**Desktop inkjet printer for date and batch codes**

**Who and why**
- Small food packers, labs and pharmacies order it from our catalogue. They now stamp dates and bar codes by hand on bags, labels and flat cartons.
- No service engineer visits. The user changes ink and clears faults.

**Volume and money**
- 400 a year.
- Catalogue price €2,900; factory cost up to €1,100.
- Tooling made only for this product: up to €5,000.

**Printing**
- Field of at least 250 × 200 mm on work up to 50 mm high and 1 kg. Height changes between jobs, not within one.
- Printing passes at 300 mm/s; moves between rows at 150 mm/s.
- Print repeats within ±0.5 mm. The gap from nozzles to work varies by no more than 0.5 mm over the field.
- 500 prints a day, 250 days a year, for five years.

**Must fit**
- HP 45 type cartridge: 42 ml, 12.7 mm swath, 52 contacts. Changed without tools.
- 230 V mains through an IEC C14 inlet, 100 W at most.
- Customers' foot switches (5.5 × 2.1 mm plug) and USB memory sticks.

**Size and handling**
- Bench space 750 wide × 700 deep × 500 mm high, all movement included, cords excluded.
- Up to 14 kg, carried by one person. The lifting point takes 140 N.
- A hand leaning on the print head with 100 N does no damage.

**Environment and safety**
- Indoor bench, ink drips, wiped daily with alcohol.
- Protective earth and a stop control to EN 60204-1, cutting power to motion and printing.
- No 12 mm test finger enters the base's openings around moving parts.

The designer's answer:

**What the numbers ask for**

One swath is 12.7 mm, so a 200 mm field needs many rows. The machine therefore needs two driven axes: a fast one for the pass and a slower one for the row step. Height changes only between jobs, so it can be set by hand. A third motor, with its driver and leads, would cost money on every machine and save the user one adjustment a job.

Five years at 500 prints a day is 625,000 prints. At a full return stroke each, that is about 350 km of travel for the work and 410 km for the head, so both axes run on balls.

**The work moves, the bridge stands still**

A bridge moving over a fixed table would need less bench depth. But it would need guides or drives on both sides, almost 500 mm apart, to keep it from racking, and a second flexing cable loop. I fix the bridge and move a platen under it. Neither axis carries the other, only the head's lead flexes, and the platen comes forward for loading.

The price is depth. The platen strokes 82 mm forward and 200 mm back, so it overhangs the 490 mm base by 35 mm in front and 78 mm behind.

**Sheet metal, because of the tooling limit**

A moulded or die-cast shell of 520 × 490 mm would take far more than €5,000 of tooling. Laser-cut, folded sheet needs none. Stainless 304 stands ink and alcohol without paint, so shell, platen, bridge and head bracket are made of it, from 0.91 to 3.04 mm thick. Only the hidden bottom cover is 1.5 mm aluminium: in 0.9 mm steel it would weigh 0.8 kg more and bring the machine right to its limit of 14 kg. The panel behind the slots in the front is white PET, because alcohol can craze acrylic.

The process asks for bends at a radius of one thickness, a 0.6 mm relief where bends meet, and clinch nuts where the sheet is too thin to tap. Small blocks that need true faces are milled from 6061-T6.

**Carrying the platen**

Two hardened 12 mm rods hang under the deck in catalogue supports 416 mm apart, with four ball bushings. With an estimated 2.5 kg of moving parts and 1 kg of work, each rod takes 17 N. Sag at mid-span is 17 × 416³ / (48 × 205,000 × 1,018) = 0.12 mm. An 8 mm rod would sag five times as much, 0.6 mm, and could use up the whole gap tolerance.

The right rod is the datum, in close holes. The left one has slotted holes and finds its place before it is tightened.

A cross arm joins the bushings. Two Z-shaped spacers rise from it to the platen through gaps beside a fixed deck strip. The gaps are 4.5 mm wide, so a 12 mm finger stays out. Fences 39 mm high locate the work at the rear and right.

**Two equal belt drives**

Both axes use the same NEMA 17 stepper, 20-tooth GT2 pulley and 6 mm belt. One turn moves 40 mm, so a full step of 1.8 degrees is 0.2 mm, fine enough for ±0.5 mm without an encoder. Servos would add cost for accuracy that nobody asked for.

- Holding pull is 0.45 N m / 6.37 mm = 70 N. I expect about 45 N at speed.
- The platen, 3.5 kg loaded, reaches 150 mm/s in 0.05 s with 10.5 N.
- The carriage, about 1 kg, reaches 300 mm/s in the same time with 6 N.

The rest covers friction and the cable chain. Slot sensors find home, and urethane buffers end each stroke. The Y motor stands on the deck beside the platen, and two plain rollers lead the belt out to it.

**A bridge that takes a leaning hand**

The beam is a folded channel, 520 wide and 68 deep, on legs 130 mm high. An MGN12H rail hangs beneath it from a 7 mm aluminium seat. The head overhangs in front, so 100 N on the front edge of its housing acts 95 mm ahead of the rail: 9.5 N m of roll. Four studs right over the rail hold the seat there.

The head bracket is 3.04 mm steel. Its weakest section is 48 mm wide and lies 79 mm behind that load: 7,900 N mm / 74 mm³ = 107 MPa. The cartridge reaches 33 mm further forward; the same load on its front end gives 11,200 N mm / 74 mm³ = 151 MPa, below the 205 MPa or so at which 304 yields. This is why the bracket's foot is 60 mm wide: at 45 mm the section would be 33 mm wide and see 220 MPa.

**Setting the head height**

The head slides on two dowels 31 mm apart, with 0.06 mm of play, which allows about 0.1 degree of tilt. Two M4 screws clamp it to the slotted bracket. It goes 46 mm down and 45 mm up.

Lowered, it could strike the fences. A reflective sensor on the head sees the bracket only while the shoe is above them. Without that signal the controller keeps the head clear, so a broken wire also counts as a low head.

**Changing ink by hand**

The cartridge leans in and rocks back on to 52 spring contacts. A strong ball plunger pushes it forward against a latch tooth with about 30 N. The latch's pivot lies 6 mm below that contact, so the thrust holds it shut. Lifted 45 degrees, the latch lets the cartridge rock out. It is milled from acetal, since a mould is not worth its cost for 400 a year.

**Power and leads**

A fused, switched C14 inlet feeds an enclosed 24 V supply. The controller's 3 A fuse allows a steady load of 72 W. A latching stop button in the right wall opens the 24 V of both drivers and the head. Foot-switch and USB sockets sit in the rear wall.

The head's lead runs through a cable chain on a shelf behind the beam and down the boxed right post. Fixing the chain at the right keeps that path short, but its bend then rolls about 130 mm past the left wall when the carriage is at the far left.

**Assembly and service**

The front grip is screwed on from inside the empty shell. The Y carriage is built on its rods and bolted under the deck, then come motor, belt, strip and platen. The bridge is built aside. Its belt clamp must be tightened before the head bracket goes on, because the bracket's arm then covers the screws. The bridge is bolted down, followed by chain and head. Controller and supply sit on the bottom cover, which comes off with eight M3 screws and the four screws of the feet.

**Check against the brief**

- Field: met. The depth is the platen's stroke plus one 12.7 mm swath, and the carriage needs 7.5 mm to reach full speed. Against 250 × 200 mm, that gives 265 × 248 mm with the head lowered between the fences and about 301 × 294 mm above them. The platen's front notch leaves limp film unsupported; behind it the lowered field is 201 mm deep, with almost nothing to spare.
- Work height: met, 61 mm under the chain shelf for work of 50 mm.
- Payload of 1 kg, speeds, ±0.5 mm and 0.5 mm gap variation: to be tested. Rod sag takes 0.12 mm of the gap, or 0.16 mm with the work over one rod.
- Five-year duty: to be tested, with up to eight times the head's 410 km, since a full field takes 16 rows. The rail block's own wipers are its only seals.
- Cartridge: tool-free change met; the contact order must be confirmed against the cartridge maker's drawing.
- Mains, foot switch and USB: met, with 72 W on the 24 V side, or about 80 W of the 100 W at the inlet at 90% efficiency.
- Space: met, within 750 × 700 × 500 mm. About 670 wide, 607 deep and 435 mm high with the head raised. The left side must be kept clear for the chain.
- Mass: about 13.3 kg by estimate, to be weighed. The handle stands behind the centre of mass, so the second hand must steady the front. It has a fixed grip there, a bow across the slope of the shell. The platen passes 26 mm above it, which leaves room for a finger.
- 140 N lift: the handle holds, with 140 × 128 / 4 / 49 mm³ = 91 MPa even on free ends, below the 170 MPa or so at which 6063-T6 yields; the rest of the load path and the front grip are to be tested.
- 100 N on the head: the bracket holds by calculation, with the hand on the cartridge's front end too; the M3 rail screws near the block, which share 12,800 N mm / 6 mm = 2,100 N, have yet to be worked out; beam and rail seat are to be tested.
- Alcohol and ink: wiping is to be tested on the screen's film and on the PET panel behind the slots in the front. So are ink drips, which can fall through the gaps beside the deck strip and run toward the supply.
- Earth and stop control: provided; EN 60204-1 to be tested.
- Finger gap: met, 4.5 mm beside the strip and 6 mm at the holes to the belt clamp, against a 12 mm finger.
- Cost: not costed; quotes must be set against €1,100 a machine and €5,000 of tooling. Folded sheet, catalogue guides, equal drives and hand-set height serve it, and no piece needs a mould.

Three weak spots remain. The nozzles come no nearer than 3.5 mm to the bare platen, so labels and film may need a backing sheet, whose thickness print trials must settle. Without encoders, lost steps go unnoticed until the next homing; how often the controller must home to keep ±0.5 mm is still open. The X belt is open from below and can draw in a finger, so safety is missed here: guards must cover it where it runs on to pulley and idler, and their clearance to the carriage has to be worked out. The X home switch's lead also needs another way, because it crosses just under the motor's shaft, where a guard has to go.

The model you see next doesn't have these guards yet, and the machine can't go on sale without them.

design.py (build123d, millimetres) builds the pieces and their assembly, and ends with product, the parts list, where each made piece names the folder of its shop programs. Its other words: bodies: what moves as one, the first standing still; joins: how the copies of a body hold; joints: a tree, each at 0 in the pose drawn; after: joints that move first; holds_by: the pair that keeps a setting, or hand, or load; loose: taken away before the rest moves; stops: copies that meet at the end of a range; loops: pins that close a linkage; couples: gears, screws, belts and cables; followers: pushed along until they touch; cables: drawn only; order: each copy with the way it comes from, and how far; show: about six seconds of the product at work; comes_out: pulls right out; limp: a chain's hinge; in_place: wound, tied or threaded where it sits; carries: the load of its use; yearly: how many are made in a year; spec: the ratings, loads, sizes and flows of such a product; turn: leaves its place by turning; aside: pushed off its place meanwhile; drives: what moves each axis; tools: tool points with their payload. Part 1 of 3:

FILE: design.py
"""Desktop gantry inkjet coder: a belt-driven platen (Y) under a belt-driven carriage (X) with a hand-set head (Z)."""
from math import acos, atan2, cos, degrees, hypot, radians, sin, tan

from build123d import *


# ---------------------------------------------------------------- stock and standard sizes
THIN, SKIN, FRAME, PLATE, HEAVY, BAR = 0.91, 1.21, 1.52, 1.9, 3.04, 4.76  # sheet gauges; each bends at a radius of one thickness
CLEAR = {3: 3.4, 4: 4.5, 5: 5.5}  # ISO 273, medium
CLINCH = {3: 4.2, 4: 5.4}  # holes for self-clinching nuts and standoffs
PITCH = {3: 0.5, 4: 0.7, 5: 0.8, 8: 1.25, 16: 1}
SINK = {3: 6.8, 4: 9}  # countersinks for ISO 10642
FLAT_HEAD, FLAT_SINK, FLAT_HOLE = 5.5, 6.3, 3.8  # ISO 7046 M3: its head, the ISO 15065 countersink that takes it flush, and a hole that leaves a land in the sheet
RELIEF = 0.6  # a bend stops this far short of the next
LEAD_IN, PRESS, ACCESS, SPRING_WASHER_T = 0.3, 0.02, 6, 0.8  # PRESS: a dowel's hole is reamed so much under; ACCESS: a hole for a driver
TOOTHED_T = {3: 0.4, 4: 0.5}  # DIN 6797 A
MOTOR_W, MOTOR_L, MOTOR_HOLES, MOTOR_PILOT, SHAFT_D, SHAFT_L, SHAFT_FLAT = 42.3, 48, 31, 22, 5, 24, 2  # NEMA 17
PULLEY_D, ROLLER_D, IDLER_W, BELT_W, BELT_T = 12.22, 12, 8.5, 6, 0.63  # GT2, 20 teeth; BELT_T is the belt's back
RAIL_W, RAIL_H, RAIL_PITCH, BLOCK_L, BLOCK_W, BLOCK_H, BLOCK_HOLES, BLOCK_THREAD = 12, 8, 25, 45.4, 27, 13, 20, 3.5  # MGN12H
ROD_D, SUPPORT_H, SUPPORT_HOLES, SUPPORT_FOOT, SUPPORT_L = 12, 23, 32, 6, 14  # SK12
BUSH_H, BUSH_W, BUSH_L, BUSH_HOLES = 15, 42, 36, (30.5, 26)  # SC12UU
JACK_W, JACK_H, JACK_L, PLUG_W, PLUG_H, PLUG_IN, PLUG_AXIS, BOOT_L = 15.3, 13.5, 17.8, 11.7, 6.6, 13, 6, 36  # 8P8C
PEG_D, PEG_SPAN, PEG_BACK = 3.2, 11.43, 7.65  # the jack's two pegs


def grid(wide, deep, x=0, y=0):
    """The four corners of a hole pattern."""
    return [(x + i * wide / 2, y + j * deep / 2) for i in (-1, 1) for j in (-1, 1)]


# ---------------------------------------------------------------- base
BASE_W, BASE_D, DECK_Z, SLOPE, FOOT_H, BOTTOM_T = 520, 490, 80, 50, 9, 1.5  # BOTTOM_T: the aluminium bottom cover
HALF, BASE_Z, UNDER_Z = BASE_W / 2, FOOT_H + BOTTOM_T, DECK_Z - SKIN
SEAM = 0.5  # open corners of the shell
RETURN = 30  # flange under each side wall
FEET = grid(478, 452, 0, BASE_D / 2)
BOTTOM_SCREWS = [(x, BASE_D / 2 + k * 116) for x in (-243, 243) for k in (-1.5, -0.5, 0.5, 1.5)]
SLOPE_PLANE = Plane((0, SLOPE / 2, DECK_Z - SLOPE / 2), x_dir=(1, 0, 0), z_dir=(0, -1, 1))
FEATHERS = [(111, 23.5, 18.5, 3.6), (114, 13, 11, 1.1), (115, 2, 3.8, -1.4), (114, -9, -2.4, -3.9), (111, -19.5, -8.6, -6.4)]  # tip x; height at tip, middle, root
FEATHER_X, FEATHER_W = (62, 15), (5, 4, 1.2)  # x of middle and root; width at tip, middle, root
KEEL_Y, KEEL_RADII, KEEL_ANGLE = 11, (15, 17.8, 20.6), 32  # slits between the wings, as wide as the sheet is thick
PANEL_W, PANEL_H, PANEL_T, PANEL_UP = 250, 58, 2, 2
GRIP_SPAN, GRIP_UP = 272, -24  # the front grip's feet stand beside the light panel, low enough to leave room for a finger under the platen
SCREEN_AT, WINDOW, OVERLAY, OVERLAY_T, OVERLAY_OFF = (189, 138), (111, 69), (136, 108), 0.3, -2
SCREEN, SCREEN_T, SCREEN_BACK, PAD_T, SCREEN_STANDOFF = (121, 76), 5.5, (100, 58), 5, 10  # 5 inch module
SCREEN_HOLES = (70, 90)
STYLUS_AT, STYLUS_D, STYLUS_UP = (-224, 323), 6, 48
GROMMET, POST_GROMMET = (13, STYLUS_D, 20), (20, 15, 25)  # panel hole, bore, outside
STIFFENER_L, STIFFENER_H, STIFFENER_FLANGE = 230, 30, 17
STIFFENERS = [(-210, 192), (218, 355)]
INLET_AT, INLET_CUT, INLET_HOLES = (180, 45), (47.5, 27.5), 40  # IEC 60320 C14 with fuse and switch
EARTH_AT, PEDAL_AT, USB_AT, USB_HOLES = (216, 26), (240, 32), (237, 56), 28  # on the rear wall
LUG_T, NUT_4_H = 0.8, 3.2  # on the earth stud
STOP_AT, STOP_D, STOP_DEEP, STOP_OUT, STOP_STROKE = (140, 40), 16, 27, 16, 3  # stop button in the right wall
SUPPLY, SUPPLY_AT, SUPPLY_HOLES = (97, 129, 30), (146, 320), [(-16.5, -13), (16.5, -13)]  # LRS-100
BOARD, BOARD_AT, BOARD_HOLES, PCB_T, PILLAR = (130, 100), (160, 130), (120, 90), 1.6, 10
BOARD_Z = BASE_Z + PILLAR
SOCKETS = {"power": (-46, 43), "pedal": (-32, 43), "stop": (-19, 43), "y motor": (-3, 43), "x motor": (13, 43), "x home": (28, 43),
           "y home": (44, -43), "screen": (29, -43), "lamp": (-46, -43)}  # on the controller
SOCKET_H, POWER_PITCH, BOARD_JACK_X = 10, 3.96, 46
LAMP_L, LAMP_Y = 250, 35
MAINS_D, MAINS_AT, MAINS_BORE, MAINS_WALL, MAINS_ARM = 3, (197, 405), 6.5, 1.2, 9  # a P-clip grips the three mains wires
SADDLE_UP, CLIP_UP = 3.5, 3  # from the sheet to the leads that they hold
WALL_SADDLES, WALL_SADDLE_Z, FLOOR_SADDLES, FLOOR_SADDLE_X = (316, 286), 31, (360, 270), 83
FLANGE_CLIPS, LIP_CLIPS, LIP_CLIP_Z = (130, 90), range(-150, 151, 100), 24.5  # for the Y switch's lead

# ---------------------------------------------------------------- belt drives, alike on both axes
ANCHOR_L, ANCHOR_BASE, ANCHOR_H, ANCHOR_POST, BELT_UP, BELT_OFF = 30, 5, 17, 6, 8.5, 27
ANCHOR_FACE = BELT_OFF - PULLEY_D / 2 - BELT_T
CLAMP_W, CLAMP_T, CLAMP_HOLES, SQUEEZE = 15.875, 3, (22, 9.6), 0.04
GROOVE_W, GROOVE_DEPTH, TOOTH_PITCH = 1.191, 0.8, 2  # for GT2 teeth, 0.75 high
GROOVES = ANCHOR_L // TOOTH_PITCH + 1
BELT_LEAD = 20 * TOOTH_PITCH  # mm a turn of the motor
BELT_DROP = 16.5  # from the sheet that carries motor and idlers to the middle of the belt
SPACER_D, SPACER_NOSE, SPACER_BORE, SPACER_L = 12, 7, 5.1, BELT_DROP - IDLER_W / 2
SPACER_FOOT, SPACER_FOOT_T = 22, 3  # spreads the belt's pull over the sheet
TAKE_UP = 4  # length of the tensioning slots
BUFFER_D, BUFFER_H, BUFFER_STUD, OVERRUN = 12, 10, 6.5, 2
SWITCH_W, SWITCH_L, SWITCH_H, SWITCH_HOLES, FLAG_L, FLAG_GAP = 13.4, 29, 14, 22, 10, 8

# ---------------------------------------------------------------- Y axis
Y_FORE, Y_AFT, TABLE_X, TABLE_Y = 82, 200, -46, 209
RODS_X = [TABLE_X - 126, TABLE_X + 126]
SUPPORTS_Y = [60, 476]
SUPPORT_SCREWS = [(x + k * SUPPORT_HOLES / 2, y) for x in RODS_X for y in SUPPORTS_Y for k in (-1, 1)]
DATUM_HOLE, ROD_FLOAT = 5.1, 2  # the right rod is the datum; the left one finds its place in slots before it is screwed tight
RING_BORE, RING_D, RING_T = 11.7, 20, 6  # buffers, stretched on to the rods
ROD_L, ROD_Z = SUPPORTS_Y[1] - SUPPORTS_Y[0] + SUPPORT_L, UNDER_Z - SUPPORT_H
ARM_Z, ARM_D, ARM_FLAG_X, ARM_FLAG_L = ROD_Z + BUSH_H, 104, -155, 90  # the flag darkens the switch over the whole forward stroke
BUSHES = grid(RODS_X[1] - RODS_X[0], ARM_D - BUSH_L)
BUSH_SCREWS = [p for x, y in BUSHES for p in grid(*BUSH_HOLES, x, y)]
RISER_X, RISER_EDGE, RISER_H, RISER_L, RISER_TOP = 89.5, 5.5, 17.5, 90, (-40, 0, 40)
RISER_FOOT, RISER_TOE, RISER_LOW = 16, 18, (-9, 9)  # outward from the platen's screws: the foot's edge, and its screws between the bushings
PLATEN_Z = ARM_Z + PLATE + RISER_H
PLATEN_LEFT, PLATEN_RIGHT, PLATEN_FRONT, PLATEN_REAR = -153, 161, -162, 159  # from the middle of its screws
NOTCH_X, NOTCH_MOUTH, NOTCH_END, NOTCH_D = 4, 132, 102, 65
FENCE_H, REAR_FENCE, SIDE_FENCE, FENCE_RUN, FENCE_R = 41, 84, 106, 26, 28
STRIP_W, STRIP_L, STRIP_Y, STRIP_HOLES = 191, 402, 271, (101, 388)
STRIP_LIP, DECK_GAP, OPENING_Y, OPENING_TONGUE = 5.5, 4.5, (77, 459), (120, 9)  # the gap each side of the strip is too narrow for a finger
Y_MOTOR, Y_IDLER_X, Y_IDLERS_Y, ROLLER_GAP = (181, 288), 113, (95, 446), 38
ROLLER_X = Y_IDLER_X + PULLEY_D / 2 + BELT_T + ROLLER_D / 2
Y_IDLERS = [(Y_IDLER_X, y) for y in Y_IDLERS_Y]
ROLLERS = [(ROLLER_X, Y_MOTOR[1] + k * ROLLER_GAP / 2) for k in (-1, 1)]
Y_ANCHOR_X, Y_BELT_Z = Y_IDLER_X - BELT_OFF - TABLE_X, UNDER_Z - BELT_DROP
Y_SWITCH = (TABLE_X + ARM_FLAG_X, TABLE_Y - ARM_FLAG_L / 2, UNDER_Z - STIFFENER_H + SKIN)
MOTOR_LEAD_HOLE, POST_HOLE = (Y_MOTOR[0], 338), (243, 369)

# ---------------------------------------------------------------- bridge, from the middle of its top front edge
BRIDGE_Y, BRIDGE_H, BRIDGE_D, LEG_W, FLANGE_H = 335, 130, 68, 20, 17
BEAM_Z, LEG_X = DECK_Z + BRIDGE_H, HALF - LEG_W / 2
GUSSET_W, GUSSET_TOP, GUSSET_LOW = 9, 22, 30
REAR_FLANGE_H, REAR_EAR = 24.5, 35
CORNER_SCREWS = [(230, -8.5), (LEG_X, -28.5)]
TAB_L, TAB_HOLE = 19, 12
POST_PLAY, POST_SADDLE = 0.4, (34, -75)  # a post nests in the beam with this play
POST_REAR = BRIDGE_D - FRAME - POST_PLAY
FOOT_SCREWS = [(x, y) for x in (-LEG_X, LEG_X) for y in (-TAB_HOLE, POST_REAR + TAB_HOLE)]
COVER_X, COVER_TOP, COVER_LOW, COVER_SCREWS = 228, -50, -126, (-66, -107)
SHELF_Z, SHELF_REAR, SHELF_LIP, SHELF_SCREW_Z = -47.5, 100, 9, -62
HANDLE_SPAN, HANDLE_H, HANDLE_D, HANDLE_R, HANDLE_THREAD = 128, 31, 7.938, 15, 9
X_TRAVEL, HEAD_X, X_BELT_Y, X_MOTOR_X, X_IDLER_X = 330, 134, 43, 234, -247
SEAT_X, SEAT_L, SEAT_W, SEAT_T, SEAT_FRONT, RAIL_L = -12, 440, 41.275, 7, 8, 420
SEAT_SCREWS = [-8 + k * 156 for k in (-1, 0, 1)]
RAIL_Y, RAIL_Z = X_BELT_Y - BELT_OFF, -FRAME - SEAT_T
RAIL_HOLES = [k * RAIL_PITCH for k in range(-8, 9)]
RAIL_SCREWS = RAIL_HOLES[::2]
SEAT_STUDS, NUT_WELL_D, NUT_WELL = [(SEAT_X + x, RAIL_Y) for x in (-175, -75, 75, 175)], 9, 3.5  # flush studs carry the seat right over the rail
X_REACH = BLOCK_L / 2 + OVERRUN + BUFFER_D / 2
X_BUFFERS = [(x, RAIL_Y + 12.5) for x in (HEAD_X - X_TRAVEL - X_REACH, HEAD_X + X_REACH)]
SEAT_TAPPED = [(SEAT_X + x, RAIL_Y) for x in RAIL_SCREWS] + [(x, X_BELT_Y) for x in SEAT_SCREWS]
CHAIN_Y, CHAIN_W, CHAIN_H, CHAIN_PITCH, CHAIN_START, FIXED_END, MOVING_END, CHAIN_TONGUE, CHAIN_HOLES = 85.5, 25, 18, 22, 167, 14, 36, 2.5, (16, 28)
LEAD_D, TIE_OUT, TIE_W, TIE_LOW = 4.5, 8.7, 2.5, -5  # the lead is tied to a saddle in each end bracket
LYING, CHAIN_BEND, CHAIN_SEAM = 16, 50, 1  # links that never leave the shelf; the most that a link turns; between two lids
CHAIN_RISE = [0] * LYING + [15, 55, 95, 140, 165, 173, 176, 178, 179, 179] + [180] * 7  # each link's angle, from the fixed end
CHAIN_PINS = [(CHAIN_START - CHAIN_PITCH * sum(cos(radians(a)) for a in CHAIN_RISE[:k]), SHELF_Z + CHAIN_H / 2 + CHAIN_PITCH * sum(sin(radians(a)) for a in CHAIN_RISE[:k])) for k in range(len(CHAIN_RISE) + 1)]
CHAIN_FIXED = [CHAIN_START + FIXED_END + d for d in CHAIN_HOLES]
CHAIN_MOVING = [CHAIN_PINS[-1][0] + MOVING_END + d for d in CHAIN_HOLES]
CHAIN_SEAT_Z = CHAIN_PINS[-1][1] - CHAIN_H / 2

# ---------------------------------------------------------------- head bracket, from the middle of its lower front edge
BRACKET_Y, BRACKET_Z = -9, RAIL_Z - BLOCK_H - ANCHOR_BASE - HEAVY  # on the bridge
BRACKET_W, BRACKET_H, BRACKET_FOOT, BRACKET_KNEE = 66, 135, 60, 26
CHAIN_ARM_X, CHAIN_ARM_Y, FLAG_X, FLAG_Y = -5, 81.5, -13, 67
ARM_TOP, ARM_TAPPED = CHAIN_SEAT_Z - BRACKET_Z, [(x - HEAD_X, CHAIN_Y - BRACKET_Y) for x in CHAIN_MOVING]
X_SWITCH = (HEAD_X - X_TRAVEL + FLAG_X, BRACKET_Y + FLAG_Y)  # X homes to the left, where no fence stands in the lowered head's way
X_SWITCH_SCREWS = [(X_SWITCH[0] + k * SWITCH_HOLES / 2, X_SWITCH[1]) for k in (-1, 1)]
BEAM_SINK = 5.6  # the beam is too thin for the full countersink, so these two heads stand a little proud
CLIPS_X, CLIP_Y = range(-160, 181, 85), 61.5  # for the switch's lead
SLOT_X, SLOT_W, Z_DOWN, Z_UP = 23, 9.5, 46, 45
GUIDE_X, GUIDE_Z, DOWEL_D, DOWEL_L, GUIDE_PLAY = -2.5, (11, 42), 4, 6, 0.06  # two dowels in a groove of the slide keep the head upright
GUIDE_DOWELS, GUIDE_DEPTH = [(GUIDE_X, z) for z in GUIDE_Z], DOWEL_L - HEAVY + 0.3
GAP_X, GAP_TOP, GAP_BACK, GAP_R = (2, 14), 10, 9, 2  # a gap through the bend: the height sensor loses the bracket at its top edge, before the shoe is down to the fences

# ---------------------------------------------------------------- head, from the middle of its housing's lower rear edge
HEAD_Z, SLIDE_T, KEY_W, KEY_H, KEY_LOW, KEY_HIGH = 143, 6, 9, 1.6, 108, 117
HEAD_Y, HEAD_ON_BRACKET = BRIDGE_Y + BRACKET_Y - SLIDE_T, HEAD_Z - BEAM_Z - BRACKET_Z
CLAMP_SCREWS = [(-SLOT_X, KEY_HIGH), (SLOT_X, KEY_LOW)]
NUT_SPAN = hypot(2 * SLOT_X, KEY_HIGH - KEY_LOW)
HEAD_W, HEAD_H, TOWER_D, HEAD_D, CHEEK_TOP, CHEEK_LOW = 30, 129, 42, 64, 76, 35
SLIDE_W, SLIDE_NECK, SLIDE_STEP, EAR_R = 44, 34, 22, 6
CARTRIDGE_W, CARTRIDGE_BACK, SNOUT_Y, BELLY_Z, CARTRIDGE_TOP = 19, -38, -60, 23, 101.5  # HP 45 type
RIDGE = [(CARTRIDGE_BACK, 103), (-44, 107), (-46, 107), (-50, 104), (-50, CARTRIDGE_TOP)]
# springs press the cartridge on to the left cheek, the sill's lip and the latch's tooth; it goes in leaning, and rocks back about the lip
BAY_W, BAY_BACK, SILL_Z, CORNER_R, ROCK = 19.4, -37, 17, 5, 10
CARTRIDGE_X = (CARTRIDGE_W - BAY_W) / 2
WELL_BACK, WELL_R, WELL_RELIEF, WELL_RELIEFS = -32, 4, 7, [(x, SNOUT_Y + 1) for x in (-8, 8)]
RAMP, RAMP_ANGLE, RAMP_H, RAMP_D, RAMP_RUN, LIP_Z = 2, 30, 5, 12, 7, 14  # lead-in on the lip, and where it ends
THRUST_Z, THRUST_D, THRUST_BALL, THRUST_STROKE, SIDE_PLUNGER = 78, 8, 4.5, 1.5, (-50, 28)
NECK_W, NECK_Z, BOARD_POCKET, HEAD_BOARD_Y, POCKET_FLOOR = 17.4, 103, (23, 9), -6, -21
PARTS_POCKET, JACK_POCKET_Z, HEAD_BOARD_SCREWS = (44, 91), 105, (14, 97)
MODULE_W, MODULE_H, MODULE_Z, MODULE_SCREW, MODULE_THREAD = 18, 26, 34.5, (-28, 28), 4.8
CONTACTS, CONTACT_STROKE = [(2.4 * (i - 1.5), 1.9 * j) for j in range(-6, 7) for i in range(4)], 2  # the cartridge presses them half way in
SENSOR_AT, SENSOR_WINDOW = (6.5, 50), 10.5  # it sees the bracket only while the shoe is higher than the fences
SLIDE_SCREWS = [(-9, 4.5), (9, 4.5), (-11.8, 119), (11.8, 119)]
SHOE_SCREWS, HEAD_THREAD = [(-8, -24), (8, -24)], 7
# the pivot lies 6 below the tooth, so the ridge's thrust of 30 N shuts the latch, and opening it first pushes the cartridge 0.4 further back
PIVOT, PIN_D, LATCH_W, LATCH_R, LATCH_L, LATCH_OPEN, RECESS_Y, RECESS_Z = (-32, 97), 3, 19.2, 5, 52, 45, -23.5, 87
TOOTH_Y, TOOTH_Z, HEEL = RIDGE[-1][0] - PIVOT[0], CARTRIDGE_TOP - PIVOT[1], (RECESS_Y - PIVOT[0]) / sin(radians(LATCH_OPEN))
LEVER_TOP, THROAT_Z = 21, 12.5
LATCH_CORNERS = [(LATCH_R, -LATCH_R, 4.9), (6.5, HEEL - 6.5, 3), (-5.5, HEEL + 5.5, 3.5), (-30, LEVER_TOP, 3), (-LATCH_L, LEVER_TOP, 1), (-LATCH_L, LEVER_TOP - 4, 1),  # hub, heel and lever
                 (TOOTH_Y - 6, TOOTH_Z, 1), (TOOTH_Y, TOOTH_Z, 1.5), (TOOTH_Y, THROAT_Z, 3.5), (-11, THROAT_Z, 3.5), (-LATCH_R, 7.5, 3.5), (-LATCH_R, -LATCH_R, 4.9)]  # tooth and throat
BOSS_Y, BOSS_D, BOSS_H = -42, 9, 4
FLUTE_W, FLUTE_DEPTH, FLUTES = 2.381, 1, [(k * x, end) for x, end in ((2.3, -48), (6.9, -32)) for k in (-1, 1)]  # grooves between the lever's ribs: x, and y of the rear end
DETENT_ARM, DETENT_HOLE, PLUNGER_D, PLUNGER_L, BALL_D = 6.5, 2.4, 4, 5, 3
DETENTS = [(k * DETENT_ARM * sin(radians(LATCH_OPEN / 2)), DETENT_ARM * cos(radians(LATCH_OPEN / 2))) for k in (1, -1)]  # shut and open
DETENT_AT = (PIVOT[0] + DETENTS[0][0], PIVOT[1] + DETENTS[0][1])
SOLE_W, SOLE_FRONT, SOLE_REAR, WING_L, WING_ANGLE, WING_FRONT = 34, -65, -8, 11, 30, -42
WING_HOLE, WING_HOLE_AT = 4, (6.5, -25)
NOZZLE_Y, NOZZLE_SETBACK = -49, 0.5
LOW_X, LOW_Y = -50, -36  # while the height sensor sees nothing, the controller keeps x under and y over these, 3 clear of the fences


# ================================================================ sketches and planes
def level(z):
    return Plane.XY.offset(z)


def front(y):
    """Sketch plane (x, z) that faces the viewer."""
    return Plane.XZ.offset(-y)


def side(x):
    """Sketch plane (y, z) that faces right."""
    return Plane.YZ.offset(x)


def outline(*corners):
    """A polygon of corners (u, v) or (u, v, radius)."""
    with BuildSketch() as shape:
        Polygon(*[c[:2] for c in corners], align=None)
        for u, v, radius in (c for c in corners if len(c) > 2):
            fillet(min(shape.vertices(), key=lambda p: hypot(p.X - u, p.Y - v)), radius)
    return shape.sketch


def panel(u0, u1, v0, v1, r=0):
    """A rectangle by its edges."""
    return outline(*[(u, v, r) if r else (u, v) for u, v in ((u0, v0), (u1, v0), (u1, v1), (u0, v1))])


def centred(wide, high, r=0, u=0, v=0):
    """A rectangle by its middle."""
    return panel(u - wide / 2, u + wide / 2, v - high / 2, v + high / 2, r)


def octagon(wide, high, corner, v=0):
    """A rectangle with chamfered corners."""
    with BuildSketch() as shape:
        with Locations((0, v)):
            Rectangle(wide, high)
        chamfer(shape.vertices(), corner)
    return shape.sketch


def circles(d, places=((0, 0),)):
    with BuildSketch() as shape:
        with Locations(*places):
            Circle(d / 2)
    return shape.sketch


def slots(travel, wide, places, turn=0):
    with BuildSketch() as shape:
        with Locations(*places):
            SlotCenterToCenter(travel, wide, rotation=turn)
    return shape.sketch


def hexagon(flats):
    with BuildSketch() as shape:
        RegularPolygon(flats / 2, 6, major_radius=False)
    return shape.sketch


def folded(t, *path):
    """Section of a bent sheet: the path is one face, and the metal lies to its left."""
    points = [Vector(p) for p in path]
    ways = [(b - a).normalized() for a, b in zip(points, points[1:])]
    near, far = [], []
    for point, before, after in zip(points, ways[:1] + ways, ways + ways[-1:]):
        across = point + Vector(0, 0, 1).cross(before + after) * (t / (1 + before.dot(after)))
        turn = before.cross(after).Z
        radii = ((), ()) if abs(turn) < 1e-9 else ((2 * t,), (t,)) if turn > 0 else ((t,), (2 * t,))
        near.append((point.X, point.Y, *radii[0]))
        far.append((across.X, across.Y, *radii[1]))
    return outline(*near, *far[::-1])


def mirrored(points):
    return [(k * u, v) for k in (-1, 1) for u, v in points]


def ornament():
    """Two wings of five tapering slots, with three slits between them."""
    with BuildSketch() as shape:
        for tip_x, *heights in FEATHERS:
            upper, lower = ([(x, h + k * w / 2) for x, h, w in zip((tip_x, *FEATHER_X), heights, FEATHER_W)] for k in (1, -1))
            with BuildLine():
                ThreePointArc(*upper)
                ThreePointArc(*lower)
                ThreePointArc(upper[0], (tip_x + FEATHER_W[0] / 2, heights[0]), lower[0])
                Line(upper[2], lower[2])
            make_face()
        mirror(about=Plane.YZ)
        for r in KEEL_RADII:
            with BuildLine(mode=Mode.PRIVATE):
                keel = CenterArc((0, KEEL_Y), r, 270 - KEEL_ANGLE, 2 * KEEL_ANGLE)
            SlotArc(keel, FEATHER_W[2])
    return shape.sketch


def fence(start, way, length):
    """A fence from its square end at start to its sloping, rounded end."""
    end = start + way * length
    return outline((start, 0), (end, 0), (end, 2 * PLATE + RELIEF), (end - way * FENCE_RUN, FENCE_H, FENCE_R), (start, FENCE_H, 2))


def belt_loop(wheels, out):
    """What a belt encloses, out from its inner face. Wheels (x, y, r) run anticlockwise; r is negative where its back runs."""
    spans = []
    for (x0, y0, r0), (x1, y1, r1) in zip(wheels, wheels[1:] + wheels[:1]):
        angle = atan2(y1 - y0, x1 - x0) - acos((r0 - r1) / hypot(x1 - x0, y1 - y0))
        normal = Vector(cos(angle), sin(angle))
        spans.append((Vector(x0, y0) + normal * (r0 + out), Vector(x1, y1) + normal * (r1 + out)))
    with BuildSketch() as shape:
        with BuildLine():
            for (a, b), (c, _) in zip(spans, spans[1:] + spans[:1]):
                Line(a, b)
                TangentArc(b, c, tangent=b - a)
        make_face()
    return shape.sketch


# ================================================================ base
def deck_opening():
    """Under the strip; a tongue carries the strip's front screws."""
    half, (near, far), (wide, deep) = STRIP_W / 2 + DECK_GAP, OPENING_Y, OPENING_TONGUE
    right = [(wide / 2, near + deep, 3), (wide / 2, near, 3), (half, near, 1), (half, far, 1)]
    return outline(*right, *[(-x, y, r) for x, y, r in right[::-1]])


def make_base_shell():
    t, lip_z = SKIN, DECK_Z - SLOPE
    edge, drop, wall = HALF - 2 * t, 2 * t + RELIEF, HALF - t - SEAM
    with BuildPart() as shell:
        # rear wall, deck, slope and lip, set back where the side walls fold away
        extrude(side(0) * folded(t, (BASE_D, BASE_Z), (BASE_D, DECK_Z), (SLOPE, DECK_Z), (0, lip_z), (0, BASE_Z)), wall, both=True)
        set_back = outline((SLOPE - 2 * drop, DECK_Z), (SLOPE, DECK_Z - 2 * drop), (SLOPE + drop, DECK_Z - drop), (BASE_D, DECK_Z - drop), (BASE_D, DECK_Z))
        for way in (-1, 1):
            extrude(side(way * edge) * set_back, way * t, mode=Mode.SUBTRACT)
        with BuildPart():  # side walls with their return flanges
            extrude(front(0) * folded(t, (HALF - RETURN, BASE_Z), (HALF, BASE_Z), (HALF, DECK_Z), (edge - 1, DECK_Z)), -BASE_D)
            extrude(side(0) * outline((0, BASE_Z + drop), (2, BASE_Z + drop), (2, BASE_Z), (BASE_D - 2, BASE_Z), (BASE_D - 2, BASE_Z + drop), (BASE_D, BASE_Z + drop),
                                      (BASE_D, DECK_Z - drop), (BASE_D - drop, DECK_Z - drop), (BASE_D - drop, DECK_Z), (SLOPE + 2, DECK_Z), (SLOPE + 2, DECK_Z - drop),
                                      (SLOPE - drop, DECK_Z - drop), (0, lip_z)), HALF, mode=Mode.INTERSECT)
            mirror(about=Plane.YZ)
        deck = [Pos(TABLE_X, 0) * deck_opening(), centred(*WINDOW, 1, *SCREEN_AT),
                circles(CLINCH[3], grid(*STRIP_HOLES, TABLE_X, STRIP_Y) + grid(*SCREEN_HOLES, *SCREEN_AT)),
                circles(CLINCH[4], [(x, BRIDGE_Y + y) for x, y in FOOT_SCREWS]), slots(ROD_FLOAT, CLEAR[5], SUPPORT_SCREWS[:4]), circles(DATUM_HOLE, SUPPORT_SCREWS[4:]),
                circles(MOTOR_PILOT + 0.3, [Y_MOTOR]), circles(CLEAR[3], grid(MOTOR_HOLES, MOTOR_HOLES, *Y_MOTOR)),
                circles(5, ROLLERS + Y_IDLERS[:1]), slots(TAKE_UP, CLEAR[5], Y_IDLERS[1:], 90),
                circles(GROMMET[0], [STYLUS_AT, MOTOR_LEAD_HOLE]), circles(POST_GROMMET[0], [POST_HOLE])]
        for opening in deck:
            extrude(level(DECK_Z) * opening, -t, mode=Mode.SUBTRACT)
        rear = [centred(*INLET_CUT, 1, *INLET_AT), circles(CLINCH[3], [(INLET_AT[0], INLET_AT[1] + k * INLET_HOLES / 2) for k in (-1, 1)]),
                circles(4, [EARTH_AT]), circles(8.3, [PEDAL_AT]), centred(15, 8, 1, *USB_AT),
                circles(CLEAR[3], [(USB_AT[0] + k * USB_HOLES / 2, USB_AT[1]) for k in (-1, 1)]), slots(30, 3, [(9 * k, INLET_AT[1]) for k in range(-6, 6)], 90)]
        for opening in rear:
            extrude(front(BASE_D) * opening, t, mode=Mode.SUBTRACT)
        for opening in (circles(STOP_D + 0.2, [STOP_AT]), circles(ACCESS, grid(*CLAMP_HOLES, TABLE_Y, Y_BELT_Z))):  # stop button, and a way to the belt clamp's screws
            extrude(side(HALF) * opening, -t, mode=Mode.SUBTRACT)
        extrude(level(BASE_Z) * circles(CLINCH[3], BOTTOM_SCREWS), t, mode=Mode.SUBTRACT)
        extrude(level(BASE_Z) * circles(CLINCH[4], FEET), t, mode=Mode.SUBTRACT)
        extrude(SLOPE_PLANE * ornament(), 2 * t, both=True, mode=Mode.SUBTRACT)
        extrude(SLOPE_PLANE * circles(CLEAR[4], mirrored([(GRIP_SPAN / 2, GRIP_UP)])), 2 * t, both=True, mode=Mode.SUBTRACT)
    return shell.part


def make_stiffener():
    web_x, web_y = STIFFENERS[0]
    with BuildPart() as stiffener:
        extrude(front(0) * folded(SKIN, (-STIFFENER_FLANGE, -SKIN), (0, -SKIN), (0, -STIFFENER_H), (STIFFENER_FLANGE - 2.5, -STIFFENER_H)), STIFFENER_L / 2, both=True)
        switch = [(Y_SWITCH[0] - web_x, Y_SWITCH[1] - web_y + k * SWITCH_HOLES / 2) for k in (-1, 1)]
        extrude(level(-STIFFENER_H) * slots(3, CLEAR[3], switch, 90), SKIN, mode=Mode.SUBTRACT)
        extrude(side(0) * slots(24, 12, [(44 * k, -STIFFENER_H / 2) for k in range(-2, 3)]), SKIN, mode=Mode.SUBTRACT)
    return stiffener.part


def make_bottom_cover():
    t, inset, rim = BOTTOM_T, 2, 10
    with BuildPart() as cover:
        extrude(side(0) * folded(t, (inset, rim), (inset, 0), (BASE_D - inset, 0), (BASE_D - inset, rim)), HALF - RETURN - inset, both=True)
        extrude(panel(inset - HALF, HALF - inset, inset + 2 * t + RELIEF, BASE_D - inset - 2 * t - RELIEF, 2), t)
        screws = BOTTOM_SCREWS + grid(*BOARD_HOLES, *BOARD_AT) + [(SUPPLY_AT[0] + x, SUPPLY_AT[1] + y) for x, y in SUPPLY_HOLES]
        extrude(circles(CLEAR[3], screws), t, mode=Mode.SUBTRACT)
        extrude(circles(CLEAR[4], FEET), t, mode=Mode.SUBTRACT)
        extrude(circles(CLINCH[3], [(MAINS_AT[0], MAINS_AT[1] + MAINS_ARM)]), t, mode=Mode.SUBTRACT)
        extrude(slots(50, 3, [(BOARD_AT[0] + 9 * k, BOARD_AT[1]) for k in range(-5, 6)], 90), t, mode=Mode.SUBTRACT)
    return cover.part


def make_deck_strip():
    half, low, (near, far) = STRIP_W / 2, THIN - STRIP_LIP, (y - STRIP_Y for y in OPENING_Y)
    with BuildPart() as strip:
        extrude(front(far - 1) * folded(THIN, (half, low), (half, THIN), (-half, THIN), (-half, low)), far - near - 2)  # its lips stiffen the gaps' edges
        extrude(centred(STRIP_W - 4 * THIN - 2 * RELIEF, STRIP_L, 2), THIN)
        extrude(circles(CLEAR[3], grid(*STRIP_HOLES)), THIN, mode=Mode.SUBTRACT)
    return strip.part


def make_light_panel():
    with BuildPart() as backing:
        extrude(centred(PANEL_W, PANEL_H, 3), PANEL_T)
    return backing.part


def make_overlay():
    with BuildPart() as overlay:
        extrude(centred(*OVERLAY, 2, 0, OVERLAY_OFF), OVERLAY_T)
        extrude(centred(WINDOW[0] - 2, WINDOW[1] - 2, 1), OVERLAY_T, mode=Mode.SUBTRACT)
    return overlay.part


def make_screen_pad():  # drawn free: the clamp squeezes it by a third
    with BuildPart() as pad:
        extrude(centred(SCREEN[0] - 2, SCREEN[1] - 2, 2), PAD_T)
        extrude(centred(*SCREEN_BACK, 3), PAD_T, mode=Mode.SUBTRACT)
    return pad.part


def make_screen_clamp():
    with BuildPart() as clamp:
        extrude(centred(SCREEN[0], SCREEN_HOLES[1] + 12, 4), SKIN)
        extrude(centred(*SCREEN_BACK, 3), SKIN, mode=Mode.SUBTRACT)
        extrude(circles(CLEAR[3], grid(*SCREEN_HOLES)), SKIN, mode=Mode.SUBTRACT)
    return clamp.part


# ================================================================ Y axis
def make_platen():
    t = PLATE
    right, rear = PLATEN_RIGHT - 2 * t, PLATEN_REAR - 2 * t
    with BuildPart() as platen:
        with BuildPart():  # rear fences
            extrude(side(PLATEN_LEFT) * folded(t, (rear - 1, 0), (PLATEN_REAR, 0), (PLATEN_REAR, FENCE_H)), right - PLATEN_LEFT)
            extrude(front(PLATEN_REAR) * (fence(PLATEN_LEFT, 1, REAR_FENCE) + fence(right - RELIEF, -1, REAR_FENCE)), 10, mode=Mode.INTERSECT)
        with BuildPart():  # side fences
            extrude(front(rear) * folded(t, (right - 1, 0), (PLATEN_RIGHT, 0), (PLATEN_RIGHT, FENCE_H)), rear - PLATEN_FRONT)
            extrude(side(PLATEN_RIGHT) * (fence(PLATEN_FRONT, 1, SIDE_FENCE) + fence(rear - RELIEF, -1, SIDE_FENCE)), -10, mode=Mode.INTERSECT)
        extrude(outline((PLATEN_LEFT, PLATEN_FRONT, 3), (NOTCH_X - NOTCH_MOUTH / 2, PLATEN_FRONT, 3), (NOTCH_X - NOTCH_END / 2, PLATEN_FRONT + NOTCH_D, 3),
                        (NOTCH_X + NOTCH_END / 2, PLATEN_FRONT + NOTCH_D, 3), (NOTCH_X + NOTCH_MOUTH / 2, PLATEN_FRONT, 3), (right, PLATEN_FRONT), (right, rear), (PLATEN_LEFT, rear)), t)
        with Locations(*[(x, y, t) for x in (-RISER_X, RISER_X) for y in RISER_TOP]):
            CounterSinkHole(FLAT_HOLE / 2, FLAT_SINK / 2, counter_sink_angle=90)
    return platen.part


def make_platen_spacer():  # a Z whose web rises through the gap beside the strip
    web, tongue = (STRIP_W + DECK_GAP - PLATE) / 2 - RISER_X, RISER_LOW[1] + RISER_EDGE
    with BuildPart() as spacer:
        extrude(front(0) * folded(PLATE, (-RISER_EDGE, RISER_H - PLATE), (web, RISER_H - PLATE), (web, 0), (RISER_FOOT, 0)), RISER_L / 2, both=True)
        extrude(outline((RISER_FOOT, -tongue), (RISER_TOE + RISER_EDGE, -tongue, 3), (RISER_TOE + RISER_EDGE, tongue, 3), (RISER_FOOT, tongue)), PLATE)
        extrude(level(RISER_H) * circles(CLINCH[3], [(0, y) for y in RISER_TOP]), -PLATE, mode=Mode.SUBTRACT)
        extrude(circles(CLINCH[3], [(RISER_TOE, y) for y in RISER_LOW]), PLATE, mode=Mode.SUBTRACT)
    return spacer.part


def make_cross_arm():
    t, flag_x = PLATE, ARM_FLAG_X + PLATE / 2
    half = BUSHES[-1][0] + BUSH_W / 2 + 2
    with BuildPart() as arm:
        extrude(centred(2 * half, ARM_D, 3), t)
        extrude(front(0) * folded(t, (flag_x, Y_SWITCH[2] + FLAG_GAP - ARM_Z), (flag_x, 0), (1 - half, 0)), ARM_FLAG_L / 2, both=True)  # home flag
        extrude(centred(2 * RISER_X - 24, ARM_D - 44, 10), t, mode=Mode.SUBTRACT)
        extrude(circles(CLEAR[5], BUSH_SCREWS), t, mode=Mode.SUBTRACT)
        extrude(circles(CLEAR[3], mirrored([(RISER_X + RISER_TOE, y) for y in RISER_LOW])), t, mode=Mode.SUBTRACT)
        extrude(circles(CLINCH[3], grid(BLOCK_HOLES, BLOCK_HOLES, Y_ANCHOR_X)), t, mode=Mode.SUBTRACT)
    return arm.part


def make_belt_anchor():
    back = ANCHOR_FACE - ANCHOR_POST
    with BuildPart() as anchor:
        extrude(side(0) * outline((-BLOCK_W / 2, 0), (ANCHOR_FACE, 0), (ANCHOR_FACE, ANCHOR_H), (back, ANCHOR_H), (back, ANCHOR_BASE), (-BLOCK_W / 2, ANCHOR_BASE)), ANCHOR_L / 2, both=True)
        extrude(circles(CLEAR[3], grid(BLOCK_HOLES, BLOCK_HOLES)), ANCHOR_BASE, mode=Mode.SUBTRACT)
        extrude(front(ANCHOR_FACE) * circles(3, grid(*CLAMP_HOLES, 0, BELT_UP)), ANCHOR_POST, mode=Mode.SUBTRACT)
    return anchor.part


def make_belt_clamp():  # grooved from end to end: it takes seven GT2 teeth of each belt end
    with BuildPart() as clamp:
        extrude(centred(ANCHOR_L, CLAMP_W), CLAMP_T)
        with BuildSketch():
            with GridLocations(TOOTH_PITCH, 0, GROOVES, 1):
                Rectangle(GROOVE_W, CLAMP_W)
        extrude(amount=GROOVE_DEPTH, mode=Mode.SUBTRACT)
        extrude(circles(CLEAR[3], grid(*CLAMP_HOLES)), CLAMP_T, mode=Mode.SUBTRACT)
    return clamp.part


def make_idler_spacer():  # its nose bears on the idler's inner race only
    foot, r, nose, bore = SPACER_FOOT / 2, SPACER_D / 2, SPACER_NOSE / 2, SPACER_BORE / 2
    with BuildPart() as spacer:
        revolve(front(0) * outline((bore, 0), (foot, 0), (foot, SPACER_FOOT_T), (r, SPACER_FOOT_T), (r, SPACER_L - (r - nose)), (nose, SPACER_L), (bore, SPACER_L)), Axis.Z)
    return spacer.part


# ================================================================ bridge and X axis
def make_beam(sunk_holes=X_SWITCH_SCREWS):
    t, inner, foot = FRAME, HALF - LEG_W, FRAME - BRIDGE_H
    window = [(inner, -BRIDGE_H), (inner, -GUSSET_LOW), (inner - GUSSET_W, -GUSSET_TOP), (inner - GUSSET_W, -FLANGE_H)]
    with BuildPart() as beam:
        # rear flange, top, front with its two legs, foot tabs
        extrude(side(0) * folded(t, (BRIDGE_D, -REAR_EAR), (BRIDGE_D, 0), (0, 0), (0, foot), (-TAB_L, foot)), HALF, both=True)
        extrude(front(BRIDGE_D) * outline(*window, *[(-x, z) for x, z in window[::-1]]), BRIDGE_D + TAB_L, mode=Mode.SUBTRACT)
        extrude(front(BRIDGE_D) * panel(-inner, inner, -REAR_FLANGE_H, -FLANGE_H), t)
        fillet(beam.edges().filter_by(Axis.Z).group_by(Axis.Y)[0], 4)
        extrude(front(BRIDGE_D) * circles(CLEAR[3], mirrored(CORNER_SCREWS) + [(LEG_X, z) for z in COVER_SCREWS]), BRIDGE_D, mode=Mode.SUBTRACT)
        extrude(front(BRIDGE_D) * circles(ACCESS, grid(*CLAMP_HOLES, HEAD_X, -t - BELT_DROP)), t, mode=Mode.SUBTRACT)  # a way to the belt clamp's screws
        top = [circles(3, SEAT_STUDS), slots(TAKE_UP, MOTOR_PILOT + 0.3, [(X_MOTOR_X, X_BELT_Y)]), slots(TAKE_UP, CLEAR[3], grid(MOTOR_HOLES, MOTOR_HOLES, X_MOTOR_X, X_BELT_Y)),
               circles(5, [(X_IDLER_X, X_BELT_Y)]), circles(CLEAR[3], [(x, X_BELT_Y) for x in SEAT_SCREWS]), circles(CLEAR[4], mirrored([(HANDLE_SPAN / 2, X_BELT_Y)]))]
        for opening in top:
            extrude(opening, -t, mode=Mode.SUBTRACT)
        for hole in sunk_holes:
            with Locations(hole):
                CounterSinkHole(CLEAR[3] / 2, BEAM_SINK / 2, t, counter_sink_angle=90)
        extrude(level(foot) * circles(CLEAR[4], mirrored([(LEG_X, -TAB_HOLE)])), -t, mode=Mode.SUBTRACT)
    return beam.part


def make_right_post(cover_screws=COVER_SCREWS):
    """A channel that nests in the end of the beam. Its origin lies on the beam's top front corner."""
    t, ear = FRAME, LEG_W + 16
    top, low = -2 * t - 0.1, 2 * t + RELIEF - BRIDGE_H
    with BuildPart() as post:
        extrude(folded(t, (-ear, t), (0, t), (0, POST_REAR), (-ear, POST_REAR)), -BRIDGE_H)
        extrude(front(BRIDGE_D) * outline((0, top), (-ear, top), (-ear, -FLANGE_H), (-LEG_W - GUSSET_W, -FLANGE_H), (-LEG_W - GUSSET_W, -GUSSET_TOP),
                                          (-LEG_W, -GUSSET_LOW), (-LEG_W, low), (0, low)), BRIDGE_D, mode=Mode.INTERSECT)
        extrude(side(0) * panel(3 * t + RELIEF, POST_REAR - 2 * t - RELIEF, -BRIDGE_H + 2 * RELIEF, -t), -t)  # the web bears under the beam's top
        extrude(front(2 * t) * panel(-LEG_W, -2 * t - RELIEF, -BRIDGE_H, low), t)  # the front flange bears on the deck
        extrude(side(-LEG_W) * folded(t, (POST_REAR - t, low + 1), (POST_REAR - t, -BRIDGE_H), (POST_REAR + TAB_L, -BRIDGE_H)), LEG_W - 2 * t - RELIEF)  # rear foot tab
        fillet(post.edges().filter_by(Axis.Z).group_by(Axis.Y)[-1], 4)
        extrude(level(-BRIDGE_H) * circles(CLEAR[4], [(-LEG_W / 2, POST_REAR + TAB_HOLE)]), t, mode=Mode.SUBTRACT)
        extrude(front(BRIDGE_D) * circles(CLINCH[3], [(x - HALF, z) for x, z in CORNER_SCREWS]), BRIDGE_D, mode=Mode.SUBTRACT)
        extrude(front(POST_REAR) * circles(CLINCH[3], [(-LEG_W / 2, SHELF_SCREW_Z)]), t, mode=Mode.SUBTRACT)
        for z in cover_screws:
            extrude(front(2 * t) * circles(CLINCH[3], [(-LEG_W / 2, z)]), t, mode=Mode.SUBTRACT)
    return post.part


def make_left_post():
    right = make_right_post(cover_screws=())
    with BuildPart() as post:
        mirror(right, about=Plane.YZ)
    return post.part


def make_cable_cover():
    inner = COVER_X - HALF
    with BuildPart() as cover:
        extrude(level(COVER_LOW) * folded(THIN, (-LEG_W - 0.5, POST_REAR), (inner, POST_REAR), (inner, -THIN), (0, -THIN)), COVER_TOP - COVER_LOW)
        extrude(front(0) * circles(CLEAR[3], [(-LEG_W / 2, z) for z in COVER_SCREWS]), THIN, mode=Mode.SUBTRACT)
    return cover.part


def make_chain_shelf():
    deep, screw_z = SHELF_REAR - POST_REAR, SHELF_SCREW_Z - SHELF_Z
    with BuildPart() as shelf:
        extrude(side(0) * folded(SKIN, (deep, -SHELF_LIP), (deep, 0), (0, 0), (0, screw_z - 6)), HALF, both=True)
        extrude(panel(LEG_W - HALF, HALF - LEG_W, 0, 2 * SKIN + RELIEF), screw_z - 6, mode=Mode.SUBTRACT)  # leaves an ear at each end
        extrude(front(SKIN) * circles(CLEAR[3], mirrored([(LEG_X, screw_z)])), SKIN, mode=Mode.SUBTRACT)
        extrude(circles(CLINCH[3], [(x, CHAIN_Y - POST_REAR) for x in CHAIN_FIXED]), -SKIN, mode=Mode.SUBTRACT)
    return shelf.part


def make_rail_seat():
    with BuildPart() as seat:
        extrude(panel(SEAT_X - SEAT_L / 2, SEAT_X + SEAT_L / 2, SEAT_FRONT, SEAT_FRONT + SEAT_W), SEAT_T)
        extrude(circles(3, SEAT_TAPPED), SEAT_T, mode=Mode.SUBTRACT)
        extrude(circles(4, X_BUFFERS), SEAT_T, mode=Mode.SUBTRACT)
        with Locations(*[Location((x, y, 0), (180, 0, 0)) for x, y in SEAT_STUDS]):
            CounterBoreHole(CLEAR[3] / 2, NUT_WELL_D / 2, NUT_WELL)
        with Locations(*[Location((k * HANDLE_SPAN / 2, X_BELT_Y, 0), (180, 0, 0)) for k in (-1, 1)]):
            CounterSinkHole(CLEAR[4] / 2, SINK[4] / 2, counter_sink_angle=90)
    return seat.part


def make_handle(span=HANDLE_SPAN):
    half = span / 2
    with BuildPart() as handle:
        with BuildLine(Plane.XZ) as bow:
            FilletPolyline((-half, 0), (-half, HANDLE_H), (half, HANDLE_H), (half, 0), radius=HANDLE_R)
        sweep(circles(HANDLE_D, [(-half, 0)]), bow.line)
        extrude(circles(4, mirrored([(half, 0)])), HANDLE_THREAD, mode=Mode.SUBTRACT)
        extrude(circles(3.3, mirrored([(half, 0)])), HANDLE_THREAD + 1.5, mode=Mode.SUBTRACT)
    return handle.part


def make_front_grip():
    return make_handle(GRIP_SPAN)


def make_head_bracket(tapped_holes=ARM_TAPPED, reamed_holes=GUIDE_DOWELS):
    t, half, foot = HEAVY, BRACKET_W / 2, BRACKET_FOOT / 2
    seat, chain_y, flag_y = ARM_TOP - t, CHAIN_Y - BRACKET_Y, FLAG_Y + t / 2
    rear, low, high = chain_y + CHAIN_W / 2, HEAD_ON_BRACKET + KEY_LOW - Z_DOWN, HEAD_ON_BRACKET + KEY_HIGH + Z_UP
    with BuildPart() as bracket:
        # slotted plate, foot under the beam, and the arm that tows the chain
        extrude(side(0) * folded(t, (0, BRACKET_KNEE), (0, 0), (CHAIN_ARM_Y, 0), (CHAIN_ARM_Y, seat), (rear, seat)), foot, both=True)
        extrude(panel(-foot, CHAIN_ARM_X, flag_y - 3 * t, rear), BRACKET_H, mode=Mode.SUBTRACT)
        extrude(front(t) * outline((-foot, 2 * t + RELIEF), (foot, 2 * t + RELIEF), (half, BRACKET_KNEE, 8), (half, BRACKET_H, 5), (-half, BRACKET_H, 5), (-half, BRACKET_KNEE, 8)), t)
        extrude(side(FLAG_X - FLAG_L / 2) * folded(t, (flag_y - 4 * t, 0), (flag_y, 0), (flag_y, -FRAME - FLAG_GAP - BRACKET_Z)), FLAG_L)  # home flag
        extrude(front(t) * slots(high - low, SLOT_W, mirrored([(SLOT_X, (low + high) / 2)]), 90), t, mode=Mode.SUBTRACT)
        extrude(front(2 * t) * panel(*GAP_X, -t, GAP_TOP, GAP_R), 2 * t, mode=Mode.SUBTRACT)  # the height sensor's gap, in plate and foot
        extrude(panel(*GAP_X, 0, GAP_BACK, GAP_R), t, mode=Mode.SUBTRACT)
        extrude(circles(CLEAR[3], grid(BLOCK_HOLES, BLOCK_HOLES, 0, RAIL_Y - BRACKET_Y)), t, mode=Mode.SUBTRACT)
        for hole in tapped_holes:
            extrude(level(seat) * circles(3, [hole]), t, mode=Mode.SUBTRACT)
        for x, z in reamed_holes:
            with Locations(Location((x, 0, z), (90, 0, 0))):
                CounterSinkHole((DOWEL_D - PRESS) / 2, DOWEL_D / 2 + LEAD_IN, t, counter_sink_angle=90)
    return bracket.part


# ================================================================ head
def slide_outline():
    neck, half, ear, r = SLIDE_NECK / 2, SLIDE_W / 2, SLOT_X + EAR_R, 3.5
    return outline((-neck, 0, 2), (neck, 0, 2), (neck, SLIDE_STEP - 5, r), (half, SLIDE_STEP, r), (half, KEY_LOW - 9, r), (ear, KEY_LOW - 3.5, EAR_R), (ear, KEY_LOW + 4.5, EAR_R),
                   (neck, KEY_LOW + 9, r), (neck, HEAD_H, 2), (-neck, HEAD_H, r), (-ear, KEY_HIGH + 3, EAR_R), (-ear, KEY_LOW - 3.5, EAR_R), (-half, KEY_LOW - 9, r),
                   (-half, SLIDE_STEP, r), (-neck, SLIDE_STEP - 5, r))


def slide_keys():
    with BuildSketch() as keys:
        with Locations((-SLOT_X, (KEY_LOW + KEY_HIGH) / 2)):
            SlotCenterToCenter(KEY_HIGH - KEY_LOW, KEY_W, rotation=90)
        with Locations((SLOT_X, KEY_LOW)):
            Circle(KEY_W / 2)
    return keys.sketch

def make_head_slide():
    with BuildPart() as slide:
        extrude(front(0) * slide_outline(), -SLIDE_T)
        extrude(front(SLIDE_T) * slide_keys(), -KEY_H)  # they stop at the ends of the bracket's slots
        extrude(front(SLIDE_T) * centred(DOWEL_D + GUIDE_PLAY, HEAD_H, 0, GUIDE_X, HEAD_H / 2), GUIDE_DEPTH, mode=Mode.SUBTRACT)
        extrude(front(0) * circles(SENSOR_WINDOW, [SENSOR_AT]), -SLIDE_T, mode=Mode.SUBTRACT)
        extrude(front(0) * circles(CLEAR[4], CLAMP_SCREWS), -SLIDE_T - KEY_H, mode=Mode.SUBTRACT)
        with Locations(*[Location((x, SLIDE_T, z), (-90, 0, 0)) for x, z in SLIDE_SCREWS]):
            CounterSinkHole(CLEAR[3] / 2, SINK[3] / 2, counter_sink_angle=90)
    return slide.part


def nut_bar_outline():
    return slots(NUT_SPAN, 14, [(0, 0)])


def make_nut_bar():
    with BuildPart() as bar:
        extrude(nut_bar_outline(), BAR)
        extrude(circles(4, mirrored([(NUT_SPAN / 2, 0)])), BAR, mode=Mode.SUBTRACT)
    return bar.part


def housing_profile():
    return outline((0, 0), (0, HEAD_H), (-TOWER_D, HEAD_H, 3), (-TOWER_D, CHEEK_TOP, 10), (-HEAD_D, CHEEK_LOW, 6), (-HEAD_D, 0))


def housing_pockets():
    """The pockets in the housing's back, each with the y of its floor."""
    (wide, low), neck, r, top = BOARD_POCKET, NECK_W / 2, CORNER_R, HEAD_H + 2 * CORNER_R
    half = wide / 2
    board = outline((-half, low, r), (half, low, r), (half, NECK_Z, r), (neck, NECK_Z + 4), (neck, top), (-neck, top), (-neck, NECK_Z + 4), (-half, NECK_Z, r))
    return {"board": (board, HEAD_BOARD_Y), "jack": (panel(-neck, neck, JACK_POCKET_Z, top, r), POCKET_FLOOR),
            "parts": (panel(-half, half, *PARTS_POCKET, r), POCKET_FLOOR), "contact": (centred(MODULE_W - 2 * CARTRIDGE_X, MODULE_H + 6, r, 0, MODULE_Z), BAY_BACK - 1)}


def housing_bays():
    """The cartridge's bay and the latch's recess, from the front."""
    half, top = BAY_W / 2, HEAD_H + 2 * CORNER_R
    return {"cartridge": (panel(-half, half, SILL_Z, top, CORNER_R), BAY_BACK), "latch": (panel(-half, half, RECESS_Z, top, CORNER_R), RECESS_Y)}


def snout_well():
    return panel(-BAY_W / 2, BAY_W / 2, SNOUT_Y, WELL_BACK, WELL_R)


def make_head_housing():
    with BuildPart() as housing:
        extrude(side(0) * housing_profile(), HEAD_W / 2, both=True)
        for pocket, floor in housing_pockets().values():
            extrude(front(0) * pocket, -floor, mode=Mode.SUBTRACT)
        for bay, floor in housing_bays().values():
            extrude(front(floor) * bay, HEAD_D, mode=Mode.SUBTRACT)
        extrude(snout_well(), BELLY_Z, mode=Mode.SUBTRACT)
        extrude(circles(WELL_RELIEF, WELL_RELIEFS), BELLY_Z, mode=Mode.SUBTRACT)  # room for the snout's square corners
        extrude(level(SILL_Z) * slots(RAMP_RUN, RAMP_D, [(0, SNOUT_Y - RAMP + RAMP_D / 2)]), -RAMP_H, taper=RAMP_ANGLE, mode=Mode.SUBTRACT)
        for d, place, depth in ((PIN_D - PRESS, PIVOT, HEAD_W), (PLUNGER_D, DETENT_AT, HEAD_W / 2), (PLUNGER_D, SIDE_PLUNGER, HEAD_W / 2)):  # press fits
            with Locations(Location((HEAD_W / 2, *place), (0, 90, 0))):
                CounterSinkHole(d / 2, d / 2 + LEAD_IN, depth, counter_sink_angle=90)
        extrude(front(POCKET_FLOOR) * circles(THRUST_D, [(0, THRUST_Z)]), POCKET_FLOOR - BAY_BACK, mode=Mode.SUBTRACT)
        extrude(side(0) * circles(CLEAR[3], [MODULE_SCREW]), -HEAD_W, mode=Mode.SUBTRACT)
        for face, places in ((front(0), SLIDE_SCREWS), (front(HEAD_BOARD_Y), [(0, z) for z in HEAD_BOARD_SCREWS]), (level(0), SHOE_SCREWS)):
            extrude(face * circles(3, places), HEAD_THREAD, mode=Mode.SUBTRACT)
            extrude(face * circles(2.5, places), HEAD_THREAD + 1.5, mode=Mode.SUBTRACT)
    return housing.part


def make_latch():
    with BuildPart() as latch:
        extrude(side(0) * outline(*LATCH_CORNERS), LATCH_W / 2, both=True)
        extrude(level(LEVER_TOP) * circles(BOSS_D, [(0, BOSS_Y)]), BOSS_H)
        chamfer(latch.edges().group_by(Axis.Z)[-1], 1)
        for x, end in FLUTES:
            extrude(level(LEVER_TOP) * slots(2 * (end + LATCH_L), FLUTE_W, [(x, -LATCH_L)], 90), -FLUTE_DEPTH, mode=Mode.SUBTRACT)
        extrude(side(0) * circles(PIN_D + 0.1), LATCH_W, both=True, mode=Mode.SUBTRACT)
        extrude(side(LATCH_W / 2) * circles(DETENT_HOLE, DETENTS), -DETENT_HOLE, mode=Mode.SUBTRACT)
    return latch.part


def make_shoe():
    t, half, wing = PLATE, SOLE_W / 2, radians(WING_ANGLE)
    tip = (half + WING_L * cos(wing), WING_L * sin(wing))
    with BuildPart() as shoe:
        extrude(front(SOLE_REAR) * folded(t, (0, 0), (half, 0), tip), SOLE_REAR - SOLE_FRONT)
        wing_face = Plane((half, 0, 0), x_dir=(cos(wing), 0, sin(wing)), z_dir=(-sin(wing), 0, cos(wing)))
        extrude(wing_face * outline((2, SOLE_FRONT), (WING_L, SOLE_FRONT), (WING_L, WING_FRONT)), t, mode=Mode.SUBTRACT)
        extrude(wing_face * circles(WING_HOLE, [WING_HOLE_AT]), t, mode=Mode.SUBTRACT)
        mirror(about=Plane.YZ)
        extrude(centred(14, 20, 2, 0, NOZZLE_Y), t, mode=Mode.SUBTRACT)
        with Locations(*[Location((x, y, 0), (180, 0, 0)) for x, y in SHOE_SCREWS]):
            CounterSinkHole(FLAT_HOLE / 2, FLAT_SINK / 2, counter_sink_angle=90)
    return shoe.part


def head_board_corners():
    half, neck, low = BOARD_POCKET[0] / 2 - 0.5, NECK_W / 2 - 0.2, BOARD_POCKET[1] + 1
    right = [(half - 3, low), (half, low + 3), (half, NECK_Z - 1), (neck, NECK_Z + 2.5), (neck, HEAD_H - 0.5)]
    return right + [(-x, z) for x, z in right[::-1]]


def make_head_board():
    with BuildPart() as board:
        extrude(outline(*head_board_corners()), PCB_T)
        extrude(circles(3.2, [(0, z) for z in HEAD_BOARD_SCREWS]), PCB_T, mode=Mode.SUBTRACT)
        extrude(circles(PEG_D, mirrored([(PEG_SPAN / 2, HEAD_H - PEG_BACK)])), PCB_T, mode=Mode.SUBTRACT)
    return board.part


def make_controller():
    with BuildPart() as board:
        extrude(centred(*BOARD), PCB_T)
        extrude(circles(3.2, grid(*BOARD_HOLES)), PCB_T, mode=Mode.SUBTRACT)
        extrude(circles(PEG_D, [(BOARD_JACK_X + k * PEG_SPAN / 2, BOARD[1] / 2 - PEG_BACK) for k in (-1, 1)]), PCB_T, mode=Mode.SUBTRACT)
        for name in ("power", "stop"):
            extrude(Pos(*SOCKETS[name]) * circles(1.7, mirrored([(POWER_PITCH / 2, 0)])), PCB_T, mode=Mode.SUBTRACT)
    return board.part


# ================================================================ bought: fasteners
def turned(*profile):
    """Half section (r, z) of a round part."""
    return front(0) * outline(*profile)


def shank(d, length):
    return [(0, -length), (0.38 * d, -length), (d / 2, 0.12 * d - length)]


def make_cap_screw(d, length):  # ISO 4762
    head, key = {3: (5.5, 2.5), 4: (7, 3)}[d]
    with BuildPart() as screw:
        revolve(turned(*shank(d, length), (d / 2, 0), (head / 2, 0), (head / 2, 0.9 * d), (0.45 * head, d), (0, d)), Axis.Z)
        extrude(level(d) * hexagon(key), -0.55 * d, mode=Mode.SUBTRACT)
    return screw.part


def make_button_screw(d, length):  # ISO 7380
    r, high, key = 0.95 * d, 0.55 * d, {3: 2, 4: 2.5, 5: 3}[d]
    with BuildPart() as screw:
        revolve(turned(*shank(d, length), (d / 2, 0), (r, 0), (r, 0.15 * high), (0.8 * r, 0.65 * high, d / 2), (0.42 * r, high), (0, high)), Axis.Z)
        extrude(level(high) * hexagon(key), -0.6 * high, mode=Mode.SUBTRACT)
    return screw.part


def make_sunk_screw(d, length, head):  # ISO 10642
    with BuildPart() as screw:
        revolve(turned(*shank(d, length), (d / 2, (d - head) / 2), (head / 2, 0), (0, 0)), Axis.Z)
        extrude(hexagon(d / 2 + 0.5), -0.4 * d, mode=Mode.SUBTRACT)
    return screw.part
